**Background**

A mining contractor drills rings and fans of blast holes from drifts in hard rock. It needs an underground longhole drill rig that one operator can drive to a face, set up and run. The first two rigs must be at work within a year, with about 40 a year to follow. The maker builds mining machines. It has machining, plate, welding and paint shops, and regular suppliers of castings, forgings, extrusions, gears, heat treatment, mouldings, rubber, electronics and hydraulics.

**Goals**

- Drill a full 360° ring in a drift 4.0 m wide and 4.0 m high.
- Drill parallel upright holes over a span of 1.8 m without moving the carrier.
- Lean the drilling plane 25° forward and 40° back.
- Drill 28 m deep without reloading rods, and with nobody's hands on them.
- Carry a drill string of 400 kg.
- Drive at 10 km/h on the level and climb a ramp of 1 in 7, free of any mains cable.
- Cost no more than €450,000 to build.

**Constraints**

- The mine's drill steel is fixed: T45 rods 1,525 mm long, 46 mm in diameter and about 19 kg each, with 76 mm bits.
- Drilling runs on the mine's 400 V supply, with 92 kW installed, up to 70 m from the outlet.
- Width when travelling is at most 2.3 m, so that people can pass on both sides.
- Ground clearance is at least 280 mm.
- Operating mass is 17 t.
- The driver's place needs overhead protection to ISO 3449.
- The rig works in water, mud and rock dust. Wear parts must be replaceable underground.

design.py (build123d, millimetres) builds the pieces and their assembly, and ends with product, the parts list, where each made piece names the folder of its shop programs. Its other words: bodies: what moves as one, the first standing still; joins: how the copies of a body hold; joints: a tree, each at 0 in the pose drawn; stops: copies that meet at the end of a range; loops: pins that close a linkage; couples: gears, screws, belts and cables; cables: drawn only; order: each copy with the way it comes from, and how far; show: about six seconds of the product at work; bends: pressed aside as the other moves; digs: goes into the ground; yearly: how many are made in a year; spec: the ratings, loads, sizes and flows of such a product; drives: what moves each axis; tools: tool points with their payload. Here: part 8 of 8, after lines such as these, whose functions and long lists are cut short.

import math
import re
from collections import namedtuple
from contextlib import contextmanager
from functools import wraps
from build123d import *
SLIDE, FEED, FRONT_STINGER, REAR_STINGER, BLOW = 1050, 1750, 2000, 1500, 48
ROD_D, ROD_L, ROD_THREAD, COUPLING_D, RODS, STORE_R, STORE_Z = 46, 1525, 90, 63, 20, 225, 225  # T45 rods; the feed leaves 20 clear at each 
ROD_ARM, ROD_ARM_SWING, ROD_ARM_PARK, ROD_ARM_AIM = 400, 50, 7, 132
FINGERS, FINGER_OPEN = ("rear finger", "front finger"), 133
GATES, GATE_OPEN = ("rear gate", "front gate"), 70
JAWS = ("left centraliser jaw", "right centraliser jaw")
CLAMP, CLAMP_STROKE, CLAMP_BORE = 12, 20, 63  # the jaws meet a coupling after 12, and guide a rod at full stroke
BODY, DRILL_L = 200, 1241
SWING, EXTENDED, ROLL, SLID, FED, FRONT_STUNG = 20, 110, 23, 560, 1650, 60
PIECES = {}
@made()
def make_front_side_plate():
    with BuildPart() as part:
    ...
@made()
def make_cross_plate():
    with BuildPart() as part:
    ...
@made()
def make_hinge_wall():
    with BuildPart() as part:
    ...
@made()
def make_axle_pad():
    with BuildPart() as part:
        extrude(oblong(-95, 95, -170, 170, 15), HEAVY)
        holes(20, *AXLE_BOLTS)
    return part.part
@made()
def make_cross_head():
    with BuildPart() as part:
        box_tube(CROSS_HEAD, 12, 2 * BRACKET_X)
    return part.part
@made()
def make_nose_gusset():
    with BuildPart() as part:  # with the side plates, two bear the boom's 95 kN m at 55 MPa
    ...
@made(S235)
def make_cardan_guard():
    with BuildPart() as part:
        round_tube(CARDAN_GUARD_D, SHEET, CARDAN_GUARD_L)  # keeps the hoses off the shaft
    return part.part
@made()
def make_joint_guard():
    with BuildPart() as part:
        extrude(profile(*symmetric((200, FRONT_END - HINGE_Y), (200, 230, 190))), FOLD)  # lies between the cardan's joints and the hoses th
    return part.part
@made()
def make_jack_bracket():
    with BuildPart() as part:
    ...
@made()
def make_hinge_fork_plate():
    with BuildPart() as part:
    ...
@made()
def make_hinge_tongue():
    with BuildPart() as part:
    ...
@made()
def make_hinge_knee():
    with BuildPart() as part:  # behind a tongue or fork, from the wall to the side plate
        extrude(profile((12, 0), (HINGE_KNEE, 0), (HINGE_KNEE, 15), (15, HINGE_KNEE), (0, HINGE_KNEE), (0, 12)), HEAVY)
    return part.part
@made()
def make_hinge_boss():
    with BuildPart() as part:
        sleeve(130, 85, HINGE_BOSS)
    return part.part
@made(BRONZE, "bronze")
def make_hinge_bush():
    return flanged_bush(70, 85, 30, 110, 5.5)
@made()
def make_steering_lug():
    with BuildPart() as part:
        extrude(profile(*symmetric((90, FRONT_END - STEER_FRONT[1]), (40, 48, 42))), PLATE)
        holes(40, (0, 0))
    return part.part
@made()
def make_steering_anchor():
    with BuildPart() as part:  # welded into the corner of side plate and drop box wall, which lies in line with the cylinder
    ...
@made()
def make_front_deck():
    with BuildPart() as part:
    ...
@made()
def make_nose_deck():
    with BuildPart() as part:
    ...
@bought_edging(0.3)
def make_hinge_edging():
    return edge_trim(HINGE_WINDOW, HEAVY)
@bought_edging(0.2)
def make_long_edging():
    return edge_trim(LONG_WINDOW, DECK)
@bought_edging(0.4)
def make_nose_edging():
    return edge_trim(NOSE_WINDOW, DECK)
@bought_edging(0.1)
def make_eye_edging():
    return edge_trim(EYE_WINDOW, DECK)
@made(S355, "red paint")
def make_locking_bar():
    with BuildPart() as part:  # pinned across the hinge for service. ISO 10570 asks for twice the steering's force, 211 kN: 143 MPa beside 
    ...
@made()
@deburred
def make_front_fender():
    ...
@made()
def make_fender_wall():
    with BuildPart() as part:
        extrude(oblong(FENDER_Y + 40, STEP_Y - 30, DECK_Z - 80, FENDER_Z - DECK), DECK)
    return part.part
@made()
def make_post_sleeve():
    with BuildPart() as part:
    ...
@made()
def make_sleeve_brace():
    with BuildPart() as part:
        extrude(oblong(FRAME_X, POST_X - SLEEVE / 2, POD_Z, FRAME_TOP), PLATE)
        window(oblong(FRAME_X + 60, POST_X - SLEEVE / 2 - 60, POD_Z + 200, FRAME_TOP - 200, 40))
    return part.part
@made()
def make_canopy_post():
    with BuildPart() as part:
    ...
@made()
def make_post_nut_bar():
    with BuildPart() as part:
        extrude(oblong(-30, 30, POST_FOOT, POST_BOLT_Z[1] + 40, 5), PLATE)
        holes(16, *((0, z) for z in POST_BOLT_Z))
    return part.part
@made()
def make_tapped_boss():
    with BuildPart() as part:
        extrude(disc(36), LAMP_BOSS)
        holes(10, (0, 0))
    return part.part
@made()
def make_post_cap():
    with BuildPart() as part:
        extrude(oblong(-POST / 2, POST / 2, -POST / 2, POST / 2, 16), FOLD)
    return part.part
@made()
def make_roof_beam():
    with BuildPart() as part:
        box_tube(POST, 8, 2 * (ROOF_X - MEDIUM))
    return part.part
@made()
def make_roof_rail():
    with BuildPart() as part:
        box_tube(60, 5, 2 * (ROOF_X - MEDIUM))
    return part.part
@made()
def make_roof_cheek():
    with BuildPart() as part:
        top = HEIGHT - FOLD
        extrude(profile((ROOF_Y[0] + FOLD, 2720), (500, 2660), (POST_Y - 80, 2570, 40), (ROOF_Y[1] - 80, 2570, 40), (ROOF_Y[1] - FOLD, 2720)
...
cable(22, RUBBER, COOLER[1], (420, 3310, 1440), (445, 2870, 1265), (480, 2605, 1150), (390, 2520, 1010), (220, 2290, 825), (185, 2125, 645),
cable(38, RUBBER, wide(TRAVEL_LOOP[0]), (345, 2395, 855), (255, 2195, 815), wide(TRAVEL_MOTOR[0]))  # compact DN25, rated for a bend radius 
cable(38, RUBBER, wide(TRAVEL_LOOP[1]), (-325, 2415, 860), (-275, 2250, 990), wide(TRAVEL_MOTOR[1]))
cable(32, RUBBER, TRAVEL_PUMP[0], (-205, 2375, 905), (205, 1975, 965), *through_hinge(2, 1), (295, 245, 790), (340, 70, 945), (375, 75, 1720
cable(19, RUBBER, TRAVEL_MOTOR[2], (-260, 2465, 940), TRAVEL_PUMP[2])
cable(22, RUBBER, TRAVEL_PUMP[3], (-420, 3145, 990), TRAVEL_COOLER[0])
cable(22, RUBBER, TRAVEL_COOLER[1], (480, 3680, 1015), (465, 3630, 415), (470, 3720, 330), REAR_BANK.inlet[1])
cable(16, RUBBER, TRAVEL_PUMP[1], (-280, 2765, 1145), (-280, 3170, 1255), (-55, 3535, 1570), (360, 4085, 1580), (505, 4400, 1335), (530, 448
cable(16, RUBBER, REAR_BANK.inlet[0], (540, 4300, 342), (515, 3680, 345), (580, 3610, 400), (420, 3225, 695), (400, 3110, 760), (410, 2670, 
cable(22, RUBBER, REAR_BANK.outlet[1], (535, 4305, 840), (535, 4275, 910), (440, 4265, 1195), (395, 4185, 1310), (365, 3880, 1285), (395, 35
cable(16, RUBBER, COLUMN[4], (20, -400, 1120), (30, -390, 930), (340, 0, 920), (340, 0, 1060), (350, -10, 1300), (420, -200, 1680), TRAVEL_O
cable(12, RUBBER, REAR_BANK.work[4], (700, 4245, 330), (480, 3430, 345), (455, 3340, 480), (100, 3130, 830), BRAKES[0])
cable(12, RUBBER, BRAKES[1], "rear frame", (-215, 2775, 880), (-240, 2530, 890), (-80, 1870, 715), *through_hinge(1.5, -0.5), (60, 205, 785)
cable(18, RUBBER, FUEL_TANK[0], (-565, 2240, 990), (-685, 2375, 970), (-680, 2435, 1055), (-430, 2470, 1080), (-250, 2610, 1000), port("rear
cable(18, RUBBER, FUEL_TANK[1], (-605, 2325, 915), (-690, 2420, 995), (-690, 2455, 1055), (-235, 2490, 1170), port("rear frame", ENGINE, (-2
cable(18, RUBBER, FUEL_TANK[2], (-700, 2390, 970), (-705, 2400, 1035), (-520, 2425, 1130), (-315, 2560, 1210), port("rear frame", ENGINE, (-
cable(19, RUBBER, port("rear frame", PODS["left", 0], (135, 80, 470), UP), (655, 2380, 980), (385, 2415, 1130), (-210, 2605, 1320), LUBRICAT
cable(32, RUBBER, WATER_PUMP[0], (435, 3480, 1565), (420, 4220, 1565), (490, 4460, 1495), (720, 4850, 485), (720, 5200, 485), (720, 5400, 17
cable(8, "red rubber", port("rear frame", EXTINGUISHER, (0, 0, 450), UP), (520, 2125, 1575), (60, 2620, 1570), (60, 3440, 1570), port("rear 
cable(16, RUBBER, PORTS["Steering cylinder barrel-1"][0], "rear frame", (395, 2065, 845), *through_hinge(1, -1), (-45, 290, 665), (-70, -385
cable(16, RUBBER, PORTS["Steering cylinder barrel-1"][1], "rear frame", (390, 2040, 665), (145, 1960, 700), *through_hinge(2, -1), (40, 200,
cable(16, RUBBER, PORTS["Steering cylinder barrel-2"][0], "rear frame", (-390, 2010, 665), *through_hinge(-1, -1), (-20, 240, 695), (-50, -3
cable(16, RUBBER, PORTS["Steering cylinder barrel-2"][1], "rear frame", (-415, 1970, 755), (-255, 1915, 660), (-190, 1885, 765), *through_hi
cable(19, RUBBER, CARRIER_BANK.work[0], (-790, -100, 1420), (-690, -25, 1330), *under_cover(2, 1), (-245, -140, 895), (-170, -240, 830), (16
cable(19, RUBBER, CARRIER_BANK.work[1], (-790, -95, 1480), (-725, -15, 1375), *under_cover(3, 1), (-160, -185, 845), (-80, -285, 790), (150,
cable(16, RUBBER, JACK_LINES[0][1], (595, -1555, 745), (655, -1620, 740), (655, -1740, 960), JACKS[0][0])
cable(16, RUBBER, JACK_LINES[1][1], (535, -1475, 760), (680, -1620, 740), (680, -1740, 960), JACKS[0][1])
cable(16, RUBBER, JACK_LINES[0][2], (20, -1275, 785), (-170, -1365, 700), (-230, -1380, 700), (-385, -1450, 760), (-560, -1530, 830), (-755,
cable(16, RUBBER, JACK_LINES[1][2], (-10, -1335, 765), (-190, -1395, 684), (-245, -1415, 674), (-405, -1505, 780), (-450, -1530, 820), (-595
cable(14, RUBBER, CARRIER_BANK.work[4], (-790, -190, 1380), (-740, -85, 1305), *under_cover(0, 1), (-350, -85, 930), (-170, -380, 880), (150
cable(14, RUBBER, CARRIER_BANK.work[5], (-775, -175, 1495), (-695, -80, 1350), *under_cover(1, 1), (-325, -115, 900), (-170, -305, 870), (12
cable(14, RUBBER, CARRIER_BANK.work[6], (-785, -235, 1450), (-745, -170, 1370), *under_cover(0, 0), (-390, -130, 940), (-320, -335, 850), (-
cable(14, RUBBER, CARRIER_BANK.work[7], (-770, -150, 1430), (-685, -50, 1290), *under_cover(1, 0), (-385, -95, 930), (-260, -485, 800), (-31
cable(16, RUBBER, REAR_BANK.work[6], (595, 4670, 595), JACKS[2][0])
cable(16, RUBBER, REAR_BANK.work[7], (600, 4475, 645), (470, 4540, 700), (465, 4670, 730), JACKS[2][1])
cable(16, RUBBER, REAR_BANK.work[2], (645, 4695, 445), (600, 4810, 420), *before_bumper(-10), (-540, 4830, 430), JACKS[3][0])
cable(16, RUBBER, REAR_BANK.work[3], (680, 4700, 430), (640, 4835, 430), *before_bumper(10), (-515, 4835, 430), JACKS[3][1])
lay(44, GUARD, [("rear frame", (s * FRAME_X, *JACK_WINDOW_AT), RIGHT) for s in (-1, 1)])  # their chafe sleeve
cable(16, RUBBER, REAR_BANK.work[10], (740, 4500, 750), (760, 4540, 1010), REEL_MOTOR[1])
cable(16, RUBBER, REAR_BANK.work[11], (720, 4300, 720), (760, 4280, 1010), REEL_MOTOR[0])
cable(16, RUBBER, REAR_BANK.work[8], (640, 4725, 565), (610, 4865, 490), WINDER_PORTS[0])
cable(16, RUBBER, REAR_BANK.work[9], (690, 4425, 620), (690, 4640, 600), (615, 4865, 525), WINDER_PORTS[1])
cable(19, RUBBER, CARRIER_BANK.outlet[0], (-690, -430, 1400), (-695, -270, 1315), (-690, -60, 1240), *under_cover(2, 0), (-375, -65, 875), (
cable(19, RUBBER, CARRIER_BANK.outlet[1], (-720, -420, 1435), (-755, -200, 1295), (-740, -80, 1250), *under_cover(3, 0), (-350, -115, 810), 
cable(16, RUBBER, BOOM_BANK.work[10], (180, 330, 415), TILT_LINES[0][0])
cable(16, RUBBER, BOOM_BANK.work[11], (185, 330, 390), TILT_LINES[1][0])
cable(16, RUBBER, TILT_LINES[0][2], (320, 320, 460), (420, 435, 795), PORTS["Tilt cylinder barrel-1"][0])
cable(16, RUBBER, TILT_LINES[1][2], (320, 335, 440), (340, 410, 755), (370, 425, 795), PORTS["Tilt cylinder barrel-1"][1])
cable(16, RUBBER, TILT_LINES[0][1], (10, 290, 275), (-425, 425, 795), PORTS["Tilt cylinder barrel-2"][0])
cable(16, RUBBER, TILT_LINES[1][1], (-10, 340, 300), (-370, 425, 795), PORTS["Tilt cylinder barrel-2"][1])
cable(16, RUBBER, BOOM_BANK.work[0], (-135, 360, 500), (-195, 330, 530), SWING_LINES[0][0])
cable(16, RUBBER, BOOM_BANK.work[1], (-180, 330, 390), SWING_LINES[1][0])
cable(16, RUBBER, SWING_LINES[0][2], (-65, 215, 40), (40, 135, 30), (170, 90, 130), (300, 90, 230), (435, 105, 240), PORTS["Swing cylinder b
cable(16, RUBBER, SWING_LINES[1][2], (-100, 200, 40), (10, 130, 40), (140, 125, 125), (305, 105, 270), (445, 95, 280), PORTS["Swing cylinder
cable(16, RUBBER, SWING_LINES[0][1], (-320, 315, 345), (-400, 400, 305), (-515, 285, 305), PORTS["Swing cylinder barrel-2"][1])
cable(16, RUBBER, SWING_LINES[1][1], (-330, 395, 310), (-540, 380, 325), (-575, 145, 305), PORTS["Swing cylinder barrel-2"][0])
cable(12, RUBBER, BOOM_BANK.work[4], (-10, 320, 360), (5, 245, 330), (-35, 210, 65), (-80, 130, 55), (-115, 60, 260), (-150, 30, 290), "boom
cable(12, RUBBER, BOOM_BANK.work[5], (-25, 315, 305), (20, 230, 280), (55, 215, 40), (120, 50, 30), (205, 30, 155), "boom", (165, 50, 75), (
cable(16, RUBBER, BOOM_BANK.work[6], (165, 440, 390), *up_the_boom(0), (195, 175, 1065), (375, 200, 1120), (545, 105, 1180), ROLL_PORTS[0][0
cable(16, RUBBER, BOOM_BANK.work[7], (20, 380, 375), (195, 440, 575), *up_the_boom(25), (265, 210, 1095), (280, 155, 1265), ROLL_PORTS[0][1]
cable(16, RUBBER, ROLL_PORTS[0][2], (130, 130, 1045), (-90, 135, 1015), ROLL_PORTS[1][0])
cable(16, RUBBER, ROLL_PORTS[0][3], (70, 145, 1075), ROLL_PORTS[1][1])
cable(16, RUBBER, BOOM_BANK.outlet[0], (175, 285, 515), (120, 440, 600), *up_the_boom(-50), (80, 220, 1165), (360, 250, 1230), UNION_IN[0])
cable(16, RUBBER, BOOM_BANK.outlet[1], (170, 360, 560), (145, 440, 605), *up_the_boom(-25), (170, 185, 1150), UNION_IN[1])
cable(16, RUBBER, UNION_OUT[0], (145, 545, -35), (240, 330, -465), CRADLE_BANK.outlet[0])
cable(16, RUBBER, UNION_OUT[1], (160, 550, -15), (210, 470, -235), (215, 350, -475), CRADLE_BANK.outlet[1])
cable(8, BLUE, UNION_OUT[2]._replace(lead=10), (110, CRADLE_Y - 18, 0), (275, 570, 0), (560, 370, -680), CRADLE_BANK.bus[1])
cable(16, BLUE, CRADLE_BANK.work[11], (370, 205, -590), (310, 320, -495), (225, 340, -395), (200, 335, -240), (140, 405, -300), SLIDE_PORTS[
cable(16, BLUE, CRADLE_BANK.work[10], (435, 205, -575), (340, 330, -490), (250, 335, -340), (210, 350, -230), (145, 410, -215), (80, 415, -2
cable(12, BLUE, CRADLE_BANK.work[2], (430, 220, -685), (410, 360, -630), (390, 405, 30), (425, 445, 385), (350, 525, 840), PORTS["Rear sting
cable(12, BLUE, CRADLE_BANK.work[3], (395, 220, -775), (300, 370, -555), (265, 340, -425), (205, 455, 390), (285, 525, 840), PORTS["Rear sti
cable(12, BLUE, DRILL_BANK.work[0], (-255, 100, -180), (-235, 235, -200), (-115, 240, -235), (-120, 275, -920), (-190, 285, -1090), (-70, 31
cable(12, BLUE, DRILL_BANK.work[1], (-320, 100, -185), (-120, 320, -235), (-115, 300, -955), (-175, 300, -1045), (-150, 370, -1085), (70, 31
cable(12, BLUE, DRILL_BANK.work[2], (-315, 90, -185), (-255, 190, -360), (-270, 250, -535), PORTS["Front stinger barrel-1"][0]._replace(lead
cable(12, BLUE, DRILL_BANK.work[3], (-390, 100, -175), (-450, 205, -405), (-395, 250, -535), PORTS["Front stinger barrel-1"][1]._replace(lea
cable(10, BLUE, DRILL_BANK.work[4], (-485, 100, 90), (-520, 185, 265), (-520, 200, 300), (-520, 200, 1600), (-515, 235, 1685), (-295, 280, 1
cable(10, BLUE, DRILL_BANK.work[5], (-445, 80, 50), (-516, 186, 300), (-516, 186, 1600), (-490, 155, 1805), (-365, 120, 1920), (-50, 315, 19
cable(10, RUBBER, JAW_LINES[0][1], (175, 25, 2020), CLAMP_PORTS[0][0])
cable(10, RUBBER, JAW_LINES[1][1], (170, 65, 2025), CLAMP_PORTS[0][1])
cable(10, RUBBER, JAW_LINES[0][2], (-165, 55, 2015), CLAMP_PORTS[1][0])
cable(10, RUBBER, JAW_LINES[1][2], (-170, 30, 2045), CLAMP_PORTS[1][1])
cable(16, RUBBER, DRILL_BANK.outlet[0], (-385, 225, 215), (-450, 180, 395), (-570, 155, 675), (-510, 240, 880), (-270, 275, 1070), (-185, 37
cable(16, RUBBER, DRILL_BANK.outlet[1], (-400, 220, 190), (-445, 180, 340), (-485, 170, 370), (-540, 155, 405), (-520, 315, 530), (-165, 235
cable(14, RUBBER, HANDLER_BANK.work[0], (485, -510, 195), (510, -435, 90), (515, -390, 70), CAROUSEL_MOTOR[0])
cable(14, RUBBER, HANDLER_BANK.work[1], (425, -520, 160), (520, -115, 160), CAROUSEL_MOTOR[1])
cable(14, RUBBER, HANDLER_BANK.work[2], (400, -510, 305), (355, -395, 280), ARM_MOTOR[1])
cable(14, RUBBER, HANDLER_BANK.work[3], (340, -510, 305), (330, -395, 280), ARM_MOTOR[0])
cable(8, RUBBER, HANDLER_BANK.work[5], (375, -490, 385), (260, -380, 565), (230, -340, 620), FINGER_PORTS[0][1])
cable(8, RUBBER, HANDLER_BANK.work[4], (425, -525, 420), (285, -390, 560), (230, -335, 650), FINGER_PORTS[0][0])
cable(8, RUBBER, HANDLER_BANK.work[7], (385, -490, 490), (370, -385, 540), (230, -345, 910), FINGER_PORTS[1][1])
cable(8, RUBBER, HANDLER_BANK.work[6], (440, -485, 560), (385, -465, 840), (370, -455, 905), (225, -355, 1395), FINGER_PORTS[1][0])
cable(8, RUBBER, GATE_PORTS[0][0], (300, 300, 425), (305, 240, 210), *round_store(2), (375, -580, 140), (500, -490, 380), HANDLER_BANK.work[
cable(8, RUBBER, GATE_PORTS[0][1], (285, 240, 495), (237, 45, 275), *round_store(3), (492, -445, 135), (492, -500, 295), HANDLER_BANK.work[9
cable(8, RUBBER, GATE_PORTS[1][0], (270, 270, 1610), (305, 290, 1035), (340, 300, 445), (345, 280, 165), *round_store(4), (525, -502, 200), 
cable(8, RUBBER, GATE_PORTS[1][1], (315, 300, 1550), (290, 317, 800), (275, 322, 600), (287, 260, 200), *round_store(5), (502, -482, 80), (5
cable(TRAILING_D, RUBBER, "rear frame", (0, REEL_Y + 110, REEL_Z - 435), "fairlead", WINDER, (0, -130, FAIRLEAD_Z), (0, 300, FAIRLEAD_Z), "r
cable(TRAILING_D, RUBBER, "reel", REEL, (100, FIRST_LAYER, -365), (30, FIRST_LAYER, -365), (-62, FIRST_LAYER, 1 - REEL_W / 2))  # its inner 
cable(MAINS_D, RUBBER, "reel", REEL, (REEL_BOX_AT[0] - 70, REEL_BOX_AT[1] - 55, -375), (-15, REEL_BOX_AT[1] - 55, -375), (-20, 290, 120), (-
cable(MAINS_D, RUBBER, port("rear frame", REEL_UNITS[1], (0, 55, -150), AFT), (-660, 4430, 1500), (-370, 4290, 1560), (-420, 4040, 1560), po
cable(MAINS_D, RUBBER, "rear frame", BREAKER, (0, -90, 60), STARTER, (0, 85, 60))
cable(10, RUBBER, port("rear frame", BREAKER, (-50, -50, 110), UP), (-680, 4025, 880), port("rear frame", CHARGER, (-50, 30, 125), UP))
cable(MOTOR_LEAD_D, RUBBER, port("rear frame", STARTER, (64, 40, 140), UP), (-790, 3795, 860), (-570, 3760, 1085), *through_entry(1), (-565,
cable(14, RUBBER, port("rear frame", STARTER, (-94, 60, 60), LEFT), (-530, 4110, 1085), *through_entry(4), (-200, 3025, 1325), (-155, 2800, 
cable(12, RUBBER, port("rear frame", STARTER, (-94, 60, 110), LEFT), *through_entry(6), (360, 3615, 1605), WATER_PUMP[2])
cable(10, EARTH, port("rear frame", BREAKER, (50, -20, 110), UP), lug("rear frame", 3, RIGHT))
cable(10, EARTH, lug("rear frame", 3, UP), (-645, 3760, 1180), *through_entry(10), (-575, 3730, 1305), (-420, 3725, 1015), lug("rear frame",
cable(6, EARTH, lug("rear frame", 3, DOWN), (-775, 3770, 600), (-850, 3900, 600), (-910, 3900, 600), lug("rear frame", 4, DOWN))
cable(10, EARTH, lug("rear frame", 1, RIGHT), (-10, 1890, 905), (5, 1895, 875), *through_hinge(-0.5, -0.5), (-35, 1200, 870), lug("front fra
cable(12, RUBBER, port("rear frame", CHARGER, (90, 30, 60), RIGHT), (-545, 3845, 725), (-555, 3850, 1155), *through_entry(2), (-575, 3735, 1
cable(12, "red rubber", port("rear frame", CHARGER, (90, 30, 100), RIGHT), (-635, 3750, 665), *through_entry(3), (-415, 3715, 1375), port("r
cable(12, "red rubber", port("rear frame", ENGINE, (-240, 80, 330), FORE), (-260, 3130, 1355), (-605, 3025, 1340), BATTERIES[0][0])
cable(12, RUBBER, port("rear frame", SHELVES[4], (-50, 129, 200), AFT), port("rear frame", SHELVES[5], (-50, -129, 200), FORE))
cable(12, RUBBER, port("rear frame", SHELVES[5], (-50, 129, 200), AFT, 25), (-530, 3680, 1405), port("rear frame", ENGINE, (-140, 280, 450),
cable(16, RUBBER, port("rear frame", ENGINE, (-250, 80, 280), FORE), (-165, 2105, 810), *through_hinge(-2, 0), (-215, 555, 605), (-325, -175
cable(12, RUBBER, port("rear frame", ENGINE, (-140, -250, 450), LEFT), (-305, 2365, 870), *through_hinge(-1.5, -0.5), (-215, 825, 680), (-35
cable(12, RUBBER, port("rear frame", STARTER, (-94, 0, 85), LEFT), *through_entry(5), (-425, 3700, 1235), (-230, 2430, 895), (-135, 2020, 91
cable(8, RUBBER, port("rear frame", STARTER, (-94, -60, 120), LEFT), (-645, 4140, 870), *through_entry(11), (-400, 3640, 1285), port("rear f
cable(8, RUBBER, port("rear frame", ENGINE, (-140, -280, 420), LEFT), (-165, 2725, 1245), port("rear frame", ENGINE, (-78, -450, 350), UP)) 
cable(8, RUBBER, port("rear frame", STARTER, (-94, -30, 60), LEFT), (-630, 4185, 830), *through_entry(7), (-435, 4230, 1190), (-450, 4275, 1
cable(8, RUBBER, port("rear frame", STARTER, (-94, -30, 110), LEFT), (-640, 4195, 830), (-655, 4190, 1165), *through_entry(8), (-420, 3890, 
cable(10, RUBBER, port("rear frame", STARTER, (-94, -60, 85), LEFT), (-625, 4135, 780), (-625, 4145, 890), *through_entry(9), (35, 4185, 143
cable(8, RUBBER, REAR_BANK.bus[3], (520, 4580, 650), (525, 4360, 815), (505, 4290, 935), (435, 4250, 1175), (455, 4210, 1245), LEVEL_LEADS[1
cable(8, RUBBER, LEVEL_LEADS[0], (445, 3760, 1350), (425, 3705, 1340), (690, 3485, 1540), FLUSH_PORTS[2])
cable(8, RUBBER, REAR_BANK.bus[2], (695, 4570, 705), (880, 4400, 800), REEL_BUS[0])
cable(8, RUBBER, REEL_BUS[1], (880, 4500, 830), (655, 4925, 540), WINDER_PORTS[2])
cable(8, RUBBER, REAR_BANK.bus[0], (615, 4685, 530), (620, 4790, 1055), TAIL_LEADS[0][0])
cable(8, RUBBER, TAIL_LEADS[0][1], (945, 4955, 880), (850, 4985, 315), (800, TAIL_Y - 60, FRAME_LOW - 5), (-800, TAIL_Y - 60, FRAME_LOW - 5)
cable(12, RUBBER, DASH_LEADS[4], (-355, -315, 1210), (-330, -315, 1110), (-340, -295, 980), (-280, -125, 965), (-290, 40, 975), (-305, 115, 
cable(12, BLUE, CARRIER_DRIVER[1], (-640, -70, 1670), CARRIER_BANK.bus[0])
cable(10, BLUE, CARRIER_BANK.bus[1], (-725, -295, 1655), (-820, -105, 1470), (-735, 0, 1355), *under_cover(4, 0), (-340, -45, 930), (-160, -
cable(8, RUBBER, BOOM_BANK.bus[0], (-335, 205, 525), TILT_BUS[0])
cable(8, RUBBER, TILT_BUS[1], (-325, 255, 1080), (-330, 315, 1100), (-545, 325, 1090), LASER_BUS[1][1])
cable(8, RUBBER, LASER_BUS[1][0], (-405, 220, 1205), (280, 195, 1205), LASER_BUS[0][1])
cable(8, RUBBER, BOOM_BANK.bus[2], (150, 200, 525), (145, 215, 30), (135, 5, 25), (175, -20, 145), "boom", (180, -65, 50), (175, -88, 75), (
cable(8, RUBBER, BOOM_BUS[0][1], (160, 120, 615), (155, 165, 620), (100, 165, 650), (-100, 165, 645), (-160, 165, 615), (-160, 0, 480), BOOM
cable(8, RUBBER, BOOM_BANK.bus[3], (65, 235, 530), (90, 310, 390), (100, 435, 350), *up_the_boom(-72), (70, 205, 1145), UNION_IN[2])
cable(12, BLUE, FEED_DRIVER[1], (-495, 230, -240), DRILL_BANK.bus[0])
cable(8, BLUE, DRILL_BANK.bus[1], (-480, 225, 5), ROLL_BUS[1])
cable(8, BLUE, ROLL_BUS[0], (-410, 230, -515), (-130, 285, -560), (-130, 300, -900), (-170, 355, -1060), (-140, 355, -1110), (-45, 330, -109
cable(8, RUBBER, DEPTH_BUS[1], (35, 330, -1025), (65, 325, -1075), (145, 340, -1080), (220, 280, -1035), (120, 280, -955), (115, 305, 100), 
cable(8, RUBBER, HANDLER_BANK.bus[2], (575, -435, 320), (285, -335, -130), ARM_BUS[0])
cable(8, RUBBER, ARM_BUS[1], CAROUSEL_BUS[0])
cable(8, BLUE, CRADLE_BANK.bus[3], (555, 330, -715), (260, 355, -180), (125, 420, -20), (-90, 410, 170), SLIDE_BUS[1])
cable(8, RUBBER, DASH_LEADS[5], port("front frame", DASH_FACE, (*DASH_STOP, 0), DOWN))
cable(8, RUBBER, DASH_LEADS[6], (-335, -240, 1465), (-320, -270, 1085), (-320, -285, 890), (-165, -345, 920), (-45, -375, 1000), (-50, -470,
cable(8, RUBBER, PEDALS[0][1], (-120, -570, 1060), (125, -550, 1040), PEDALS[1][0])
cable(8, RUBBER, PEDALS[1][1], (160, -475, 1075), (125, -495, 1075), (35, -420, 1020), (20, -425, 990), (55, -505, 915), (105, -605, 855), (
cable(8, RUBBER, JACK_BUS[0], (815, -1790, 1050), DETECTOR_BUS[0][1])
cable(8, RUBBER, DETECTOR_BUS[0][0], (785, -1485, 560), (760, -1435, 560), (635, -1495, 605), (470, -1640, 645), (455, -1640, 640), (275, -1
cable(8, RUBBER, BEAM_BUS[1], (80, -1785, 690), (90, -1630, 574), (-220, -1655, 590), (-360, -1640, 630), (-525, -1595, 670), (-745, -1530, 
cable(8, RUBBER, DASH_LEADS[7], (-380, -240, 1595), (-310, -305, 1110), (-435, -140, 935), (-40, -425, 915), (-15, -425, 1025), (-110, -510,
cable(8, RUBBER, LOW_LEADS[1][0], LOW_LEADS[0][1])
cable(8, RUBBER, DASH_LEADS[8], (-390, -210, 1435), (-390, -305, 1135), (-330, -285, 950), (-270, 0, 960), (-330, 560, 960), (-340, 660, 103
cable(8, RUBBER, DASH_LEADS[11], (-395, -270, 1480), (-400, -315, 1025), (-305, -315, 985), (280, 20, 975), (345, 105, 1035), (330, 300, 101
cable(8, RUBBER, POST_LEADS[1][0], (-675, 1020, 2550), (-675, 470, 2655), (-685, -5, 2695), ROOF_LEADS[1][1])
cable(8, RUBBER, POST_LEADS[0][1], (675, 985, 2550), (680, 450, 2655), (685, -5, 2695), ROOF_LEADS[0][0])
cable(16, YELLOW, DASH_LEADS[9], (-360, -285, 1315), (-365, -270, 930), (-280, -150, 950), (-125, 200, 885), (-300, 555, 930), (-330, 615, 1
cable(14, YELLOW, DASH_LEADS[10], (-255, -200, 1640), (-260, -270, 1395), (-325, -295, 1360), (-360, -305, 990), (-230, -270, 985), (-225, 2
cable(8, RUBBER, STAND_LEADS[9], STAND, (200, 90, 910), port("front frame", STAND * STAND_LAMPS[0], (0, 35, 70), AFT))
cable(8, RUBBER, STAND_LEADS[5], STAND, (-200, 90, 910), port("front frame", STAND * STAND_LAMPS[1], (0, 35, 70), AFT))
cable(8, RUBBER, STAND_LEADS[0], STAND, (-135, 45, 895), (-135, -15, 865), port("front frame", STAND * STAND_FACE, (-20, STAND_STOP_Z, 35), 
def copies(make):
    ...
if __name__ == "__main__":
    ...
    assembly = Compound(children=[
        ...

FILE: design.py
        *copies(make_access_detector),  # Access detector
        *copies(make_tee_block),  # Tee block
        *copies(make_outrigger_shoe),  # Outrigger shoe
        *copies(make_outrigger_plate),  # Outrigger plate
        *copies(make_outrigger_cover),  # Outrigger cover
        *copies(make_outrigger_cylinder_barrel),  # Outrigger cylinder barrel
        *copies(make_outrigger_cylinder_rod),  # Outrigger cylinder rod
        *copies(make_pin_40x192),  # Pin 40x192
        *copies(make_pin_70x192),  # Pin 70x192
        *copies(make_pin_40x151),  # Pin 40x151
        *copies(make_yoke_front_plate),  # Yoke front plate
        *copies(make_tilt_arm_cheek),  # Tilt arm cheek
        *copies(make_yoke_rear_plate),  # Yoke rear plate
        *copies(make_swing_collar),  # Swing collar
        *copies(make_tilt_arm_web),  # Tilt arm web
        *copies(make_hose_bridge),  # Hose bridge
        *copies(make_hose_ring),  # Hose ring
        *copies(make_tilt_cylinder_barrel),  # Tilt cylinder barrel
        *copies(make_tilt_cylinder_rod),  # Tilt cylinder rod
        *copies(make_pin_50x192),  # Pin 50x192
        *copies(make_pin_50x112),  # Pin 50x112
        *copies(make_line_laser),  # Line laser
        *copies(make_boom_face_plate),  # Boom face plate
        *copies(make_boom_side_plate),  # Boom side plate
        *copies(make_boom_foot_sleeve),  # Boom foot sleeve
        *copies(make_boom_ear),  # Boom ear
        *copies(make_bridge_plate),  # Bridge plate
        *copies(make_boom_collar),  # Boom collar
        *copies(make_swing_bush),  # Swing bush
        *copies(make_inner_side_plate),  # Inner side plate
        *copies(make_inner_face_plate),  # Inner face plate
        *copies(make_head_cap),  # Head cap
        *copies(make_head_plate),  # Head plate
        *copies(make_head_rib),  # Head rib
        *copies(make_cover_post),  # Cover post
        *copies(make_head_rim),  # Head rim
        *copies(make_head_chin),  # Head chin
        *copies(make_lobe_rim),  # Lobe rim
        *copies(make_scraper_frame),  # Scraper frame
        *copies(make_boom_scraper),  # Boom scraper
        *copies(make_screw_m8x12),  # Screw M8x12
        *copies(make_wear_pad),  # Wear pad
        *copies(make_extension_cylinder_barrel),  # Extension cylinder barrel
        *copies(make_extension_cylinder_rod),  # Extension cylinder rod
        *copies(make_pin_40x230),  # Pin 40x230
        *copies(make_pin_40x280),  # Pin 40x280
        *copies(make_bolt_m12x20),  # Bolt M12x20
        *copies(make_wire_encoder),  # Wire encoder
        *copies(make_slewing_inner_ring),  # Slewing inner ring
        *copies(make_slewing_gear_ring),  # Slewing gear ring
        *copies(make_bolt_m16x100),  # Bolt M16x100
        *copies(make_union_body),  # Union body
        *copies(make_union_spindle),  # Union spindle
        *copies(make_roll_motor_case),  # Roll motor case
        *copies(make_roll_motor_shaft),  # Roll motor shaft
        *copies(make_roll_pinion),  # Roll pinion
        *copies(make_head_cover),  # Head cover
        *copies(make_swing_cylinder_barrel),  # Swing cylinder barrel
        *copies(make_swing_cylinder_rod),  # Swing cylinder rod
        *copies(make_pin_100x412),  # Pin 100x412
        *copies(make_pin_40x362),  # Pin 40x362
        *copies(make_cradle_plate),  # Cradle plate
        *copies(make_cradle_wall),  # Cradle wall
        *copies(make_cradle_shelf),  # Cradle shelf
        *copies(make_cradle_gusset),  # Cradle gusset
        *copies(make_holder_stop),  # Holder stop
        *copies(make_bolt_m10x35),  # Bolt M10x35
        *copies(make_slide_cylinder_barrel),  # Slide cylinder barrel
        *copies(make_slide_cylinder_rod),  # Slide cylinder rod
        *copies(make_feed_beam),  # Feed beam
        *copies(make_thread_insert),  # Thread insert
        *copies(make_rail_cover),  # Rail cover
        *copies(make_carriage_stop),  # Carriage stop
        *copies(make_screw_m10x60),  # Screw M10x60
        *copies(make_slide_foot),  # Slide foot
        *copies(make_feed_tail_plate),  # Feed tail plate
        *copies(make_guard_hoop),  # Guard hoop
        *copies(make_rope_tensioner),  # Rope tensioner
        *copies(make_nut_m16),  # Nut M16
        *copies(make_feed_rod),  # Feed rod
        *copies(make_feed_barrel),  # Feed barrel
        *copies(make_pull_sheave),  # Pull sheave
        *copies(make_pull_sheave_outer_ring),  # Pull sheave outer ring
        *copies(make_pull_sheave_inner_ring),  # Pull sheave inner ring
        *copies(make_sheave_circlip),  # Sheave circlip
        *copies(make_barrel_shoe),  # Barrel shoe
        *copies(make_drum_bar),  # Drum bar
        *copies(make_hose_drum),  # Hose drum
        *copies(make_pin_40x241),  # Pin 40x241
        *copies(make_pad_holder),  # Pad holder
        *copies(make_slide_pad),  # Slide pad
        *copies(make_pad_keeper),  # Pad keeper
        *copies(make_holder_shim),  # Holder shim
        *copies(make_holder_bolt),  # Holder bolt
        *copies(make_rear_stinger_tube),  # Rear stinger tube
        *copies(make_stinger_saddle),  # Stinger saddle
        *copies(make_saddle_foot),  # Saddle foot
        *copies(make_valve_shelf),  # Valve shelf
        *copies(make_stinger_mouth),  # Stinger mouth
        *copies(make_stinger_bush),  # Stinger bush
        *copies(make_stinger_wiper),  # Stinger wiper
        *copies(make_rear_stinger_leg),  # Rear stinger leg
        *copies(make_stinger_guide),  # Stinger guide
        *copies(make_stinger_foot),  # Stinger foot
        *copies(make_rear_stinger_barrel),  # Rear stinger barrel
        *copies(make_rear_stinger_rod),  # Rear stinger rod
        *copies(make_pin_25x120),  # Pin 25x120

        *copies(make_retaining_washer_25),  # Retaining washer 25
        *copies(make_stinger_cap),  # Stinger cap
        *copies(make_pin_25x150),  # Pin 25x150
        *copies(make_feed_valve_bank),  # Feed valve bank
        *copies(make_back_head),  # Back head
        *copies(make_back_ring),  # Back ring
        *copies(make_valve_cylinder),  # Valve cylinder
        *copies(make_rear_liner),  # Rear liner
        *copies(make_rear_seal),  # Rear seal
        *copies(make_distributor),  # Distributor
        *copies(make_valve_guide),  # Valve guide
        *copies(make_port_plug),  # Port plug
        *copies(make_pilot_plug),  # Pilot plug
        *copies(make_gallery_seal),  # Gallery seal
        *copies(make_guide_seal),  # Guide seal
        *copies(make_percussion_piston),  # Percussion piston
        *copies(make_percussion_cylinder),  # Percussion cylinder
        *copies(make_front_liner),  # Front liner
        *copies(make_drill_seal),  # Drill seal
        *copies(make_thrust_ring),  # Thrust ring
        *copies(make_cup_seal),  # Cup seal
        *copies(make_damper_piston),  # Damper piston
        *copies(make_damper_tail_seal),  # Damper tail seal
        *copies(make_thrust_bearing),  # Thrust bearing
        *copies(make_gear_case_back),  # Gear case back
        *copies(make_chuck_bush),  # Chuck bush
        *copies(make_pinion_bearing),  # Pinion bearing
        *copies(make_idler_shaft),  # Idler shaft
        *copies(make_gear_case),  # Gear case
        *copies(make_chuck),  # Chuck
        *copies(make_stabiliser_sleeve),  # Stabiliser sleeve
        *copies(make_chuck_washer),  # Chuck washer
        *copies(make_idler_gear),  # Idler gear
        *copies(make_idler_bearing),  # Idler bearing
        *copies(make_drive_gear),  # Drive gear
        *copies(make_rotation_motor_case),  # Rotation motor case
        *copies(make_rotation_motor_shaft),  # Rotation motor shaft
        *copies(make_gear_case_front),  # Gear case front
        *copies(make_tie_rod),  # Tie rod
        *copies(make_nut_m20),  # Nut M20
        *copies(make_shank_adapter),  # Shank adapter
        *copies(make_flushing_housing),  # Flushing housing
        *copies(make_flushing_head),  # Flushing head
        *copies(make_drill_liner),  # Drill liner
        *copies(make_drill_nose),  # Drill nose
        *copies(make_accumulator),  # Accumulator
        *copies(make_hose_adaptor),  # Hose adaptor
        *copies(make_carriage_plate),  # Carriage plate
        *copies(make_rope_lug),  # Rope lug
        *copies(make_hose_manifold),  # Hose manifold
        *copies(make_rope_terminal),  # Rope terminal
        *copies(make_front_stinger_tube),  # Front stinger tube
        *copies(make_hose_bulkhead),  # Hose bulkhead
        *copies(make_tray_stay),  # Tray stay
        *copies(make_bracket_foot),  # Bracket foot
        *copies(make_bracket_gusset),  # Bracket gusset
        *copies(make_hose_tray),  # Hose tray
        *copies(make_guard_bar),  # Guard bar
        *copies(make_hose_rail),  # Hose rail
        *copies(make_feed_valve_shelf),  # Feed valve shelf
        *copies(make_front_stinger_leg),  # Front stinger leg
        *copies(make_front_stinger_barrel),  # Front stinger barrel
        *copies(make_front_stinger_rod),  # Front stinger rod
        *copies(make_store_rear_plate),  # Store rear plate
        *copies(make_store_tube),  # Store tube
        *copies(make_store_ring),  # Store ring
        *copies(make_arm_guard),  # Arm guard
        *copies(make_store_shaft),  # Store shaft
        *copies(make_shaft_hub),  # Shaft hub
        *copies(make_shaft_stub),  # Shaft stub
        *copies(make_pocket_spider),  # Pocket spider
        *copies(make_pocket_wheel),  # Pocket wheel
        *copies(make_clamp_ring),  # Clamp ring
        *copies(make_rod_tray),  # Rod tray
        *copies(make_stored_rod),  # Stored rod
        *copies(make_rod_arm),  # Rod arm
        *copies(make_stop_lever),  # Stop lever
        *copies(make_gripper_die),  # Gripper die
        *copies(make_gripper_case),  # Gripper case
        *copies(make_gripper_shaft),  # Gripper shaft
        *copies(make_gripper_finger),  # Gripper finger
        *copies(make_gate_flap),  # Gate flap
        *copies(make_stub_shim),  # Stub shim
        *copies(make_feed_nose_plate),  # Feed nose plate
        *copies(make_centraliser_guard),  # Centraliser guard
        *copies(make_flow_divider),  # Flow divider
        *copies(make_clamp_body),  # Clamp body
        *copies(make_clamp_piston),  # Clamp piston
        *copies(make_centraliser_jaw),  # Centraliser jaw
        *copies(make_store_front_plate),  # Store front plate
        *copies(make_shield_post),  # Shield post
        *copies(make_stub_bush),  # Stub bush
        *copies(make_jaw_guide),  # Jaw guide
        *copies(make_centraliser_cover),  # Centraliser cover
        *copies(make_diverter_neck),  # Diverter neck
        *copies(make_diverter_plate),  # Diverter plate
        *copies(make_diverter),  # Diverter
        *copies(make_diverter_clamp),  # Diverter clamp
        *copies(make_rod_seal),  # Rod seal
        *copies(make_shield_flange),  # Shield flange
        *copies(make_store_shield),  # Store shield
        *copies(make_drill_rod),  # Drill rod
        *copies(make_drill_bit),  # Drill bit
        *copies(make_wheel_rim),  # Wheel rim
        *copies(make_tyre),  # Tyre
        *copies(make_wheel_nut),  # Wheel nut
        *copies(make_stand_head),  # Stand head
        *copies(make_stand_leg),  # Stand leg
        *copies(make_cable_hook),  # Cable hook
        *copies(make_stand_frame),  # Stand frame
        *copies(make_stand_bar),  # Stand bar
        *copies(make_panel_plate),  # Panel plate
        *copies(make_lamp_hood),  # Lamp hood
        *copies(make_flood_lamp),  # Flood lamp
    ])


def from_base(joints, base):
    """The joints in the order of their tree."""
    return [each for j in joints if j["on"] == base for each in (j, *from_base(joints, j["moves"]))]


product = {
    "name": "Underground longhole drill rig",
    "yearly": 40,

    "pieces": PIECES,
    "bodies": BODIES,
    "joins": JOINS,
    "joints": from_base(JOINTS, "front frame"),
    "stops": STOPS,
    "loops": LOOPS,
    "couples": COUPLES,
    "bends": [[rod_seal, each] for each in STRING],
    "drives": DRIVES,
    "tools": [{"on": "Shank adapter-1", "at": point((0, 0, DRILL_L), DRILL), "payload_kg": 400}],  # a full string of 21 rods
    # Rail 400 V, three phases and earth, 92 kW, 165 A: mine supply, trailing cable 3 x 120 mm2 (172 A in three layers on the reel), slip rings 200 A, main breaker set to 170 A.
    #   From the reel's box by slip rings and breaker to the starter: 44 mm cable, 4 x 70 mm2, 230 A.
    #   Power pack 75 kW, 135 A (300 A at the star start): star-delta starter, 38 mm cable, 6 x 25 mm2 and earth, 78 A a core.
    #   Compressor 7.5 kW, 15 A: its contactor in the starter, 14 mm cable, 4 x 4 mm2. Water pump 4 kW, 8 A: its contactor, 12 mm cable, 4 x 2.5 mm2.
    #   Charger, 2 A: 6 A outlet of the breaker, 10 mm cable, 4 x 1.5 mm2. The starter has an overload relay or motor breaker for each motor.
    #   Earth, 35 mm2 (6 to the door): trailing cable, fourth slip ring, breaker, then studs on the cabinet, its door, the rear frame and both sides of the hinge.
    # Rail 24 V, 37 A at most: charger 40 A when drilling, alternator when travelling, two batteries in series, 300 A fuse; from the engine's fuse box a 16 mm cable, 2 x 16 mm2, to the dash panel.
    #   Engine controller and starter relay, 3 A: dash panel, 12 mm cable. The engine's fan is on its belt. Pedals, access detectors, the left front jack's stroke sensor and the beam's inclinometer, 0.6 A: safety bus of the dash panel, 8 mm cables.
    #   Eight work lamps, 2.1 A each, in pairs: fused outputs of the dash panel, 8 mm cables, 1.5 mm2; the tail pair by way of the rear valve bank.
    #   Carrier driver board, 4 A: dash panel, 12 mm cable. It switches the pilot supply of the carrier, boom and cradle valve banks, 0.3 A a pilot, along the blue cable.
    #     Carrier bank: both stabiliser jacks on one section, and the outriggers. Boom bank, one section each: tilt, swing, extension and roll. Cradle bank, through the union's slip ring: slide and rear stinger.
    #     Tilt and swing inclinometers, two lasers, extension and slide encoders and the union's roll encoder, 0.05 A each: one bus, 8 mm cables with keyed M12 plugs.
    #   Feed driver board, 4 A: dash panel, blue 12 mm cable in the hose bundle. It switches the pilot supply of the drill and handler banks.
    #     Drill bank: percussion, rotation, feed, front stinger and, through the flow divider, both centraliser jaws. Handler bank: carousel, rod arms, fingers and gates.
    #     Roll inclinometer and the encoders of depth, carousel and rod arms, 0.05 A each: the same bus, 8 mm cables.
    #   Rear bank (rear jacks, reel, level wind and axle brakes), reel encoder, flushing valve and its flow switch, oil level switch, shank lubricator and the three contactor coils, 3 A: the starter's safety relay, 12 mm cable from the dash panel.
    #   Stand panel, 1 A: yellow 16 mm cable. Two flood lamps, 4.2 A: yellow 14 mm cable.
    # Brakes: those of axles, roll, reel, carousel and rod arms are applied by springs and opened by the oil of their valve section; cylinders have load-holding valves.
    # Stop chain: the buttons on stand, dash and tail lie in series, 8 mm cables, and hold the safety relay, which drops the contactors, the supply of every pilot,
    #   the fuel shut-off and the travel pump's control: the diesel stops, the pump centres and the spring brakes close.
    #   The access detectors stop boom and drill when someone walks past the jacks. Drilling heat leaves with the water, by the oil cooler; travel heat by the air cooler at the radiator.
    # Oil: the shuttle valve feeds the carrier, boom and cradle banks from the power pack or from the engine's set-up pump, so the rig folds and lifts its jacks without mains.
    "cables": CABLES,
    "order": ORDER,
    "digs": STRING,
    "show": [
        {"move": {"feed": -FED, "rotation": -720, "rear stinger": -REAR_STUNG}, "seconds": 1.2},
        {"move": {"swing": -40, "roll": -25, "extension": 250, "tilt": 10, "slide": -300, "carousel": 54}, "seconds": 2},
        {"move": {"slide": 100, "front stinger": 900, "rear stinger": -300, "rod arms": 9}, "seconds": 1},
        {"move": {**dict.fromkeys(FINGERS, FINGER_OPEN), **dict.fromkeys(GATES, GATE_OPEN), **dict.fromkeys(JAWS, CLAMP)}, "seconds": 0.3},
        {"move": {"rod arms": ROD_ARM_SWING - ROD_ARM_PARK}, "seconds": 0.4},
        {"move": {"rod arms": 9}, "seconds": 0.4},
        {"move": {"rod arms": 0, **dict.fromkeys(FINGERS + GATES + JAWS, 0)}, "seconds": 0.3},
        *({"move": {"feed": FED * (k / 6 - 1), "rotation": 360 * k - 720, "percussion": -BLOW * (k % 2), "distributor": SPOOL_TRAVEL * (k % 2)}, "seconds": 0.4, "steady": True} for k in range(1, 7)),
    ],
    "spec": {
        "grams": 17_000_000, "volts": 400, "watts": 92000,
        "flows": [{"of": "water", "bar": 20, "in": point((-BODY / 2 - 25, 0, WATER_PORT), DRILL), "out": point((0, 0, DRILL_L + ROD_L + 40), DRILL), "bore": 10},
                  *({"of": "oil", "bar": bar, "in": point((-BODY / 2 - 25, 0, z), DRILL), "out": point((STEM / 2, 0, SPOOL_Z - 15), DRILL), "open": {"distributor": at}, "shut": {"distributor": SPOOL_TRAVEL - at}}
                    for bar, z, at in ((200, PRESSURE_Z[0], SPOOL_TRAVEL), (10, RETURN_Z[0], 0)))],  # to and from the room behind the piston
    },
}
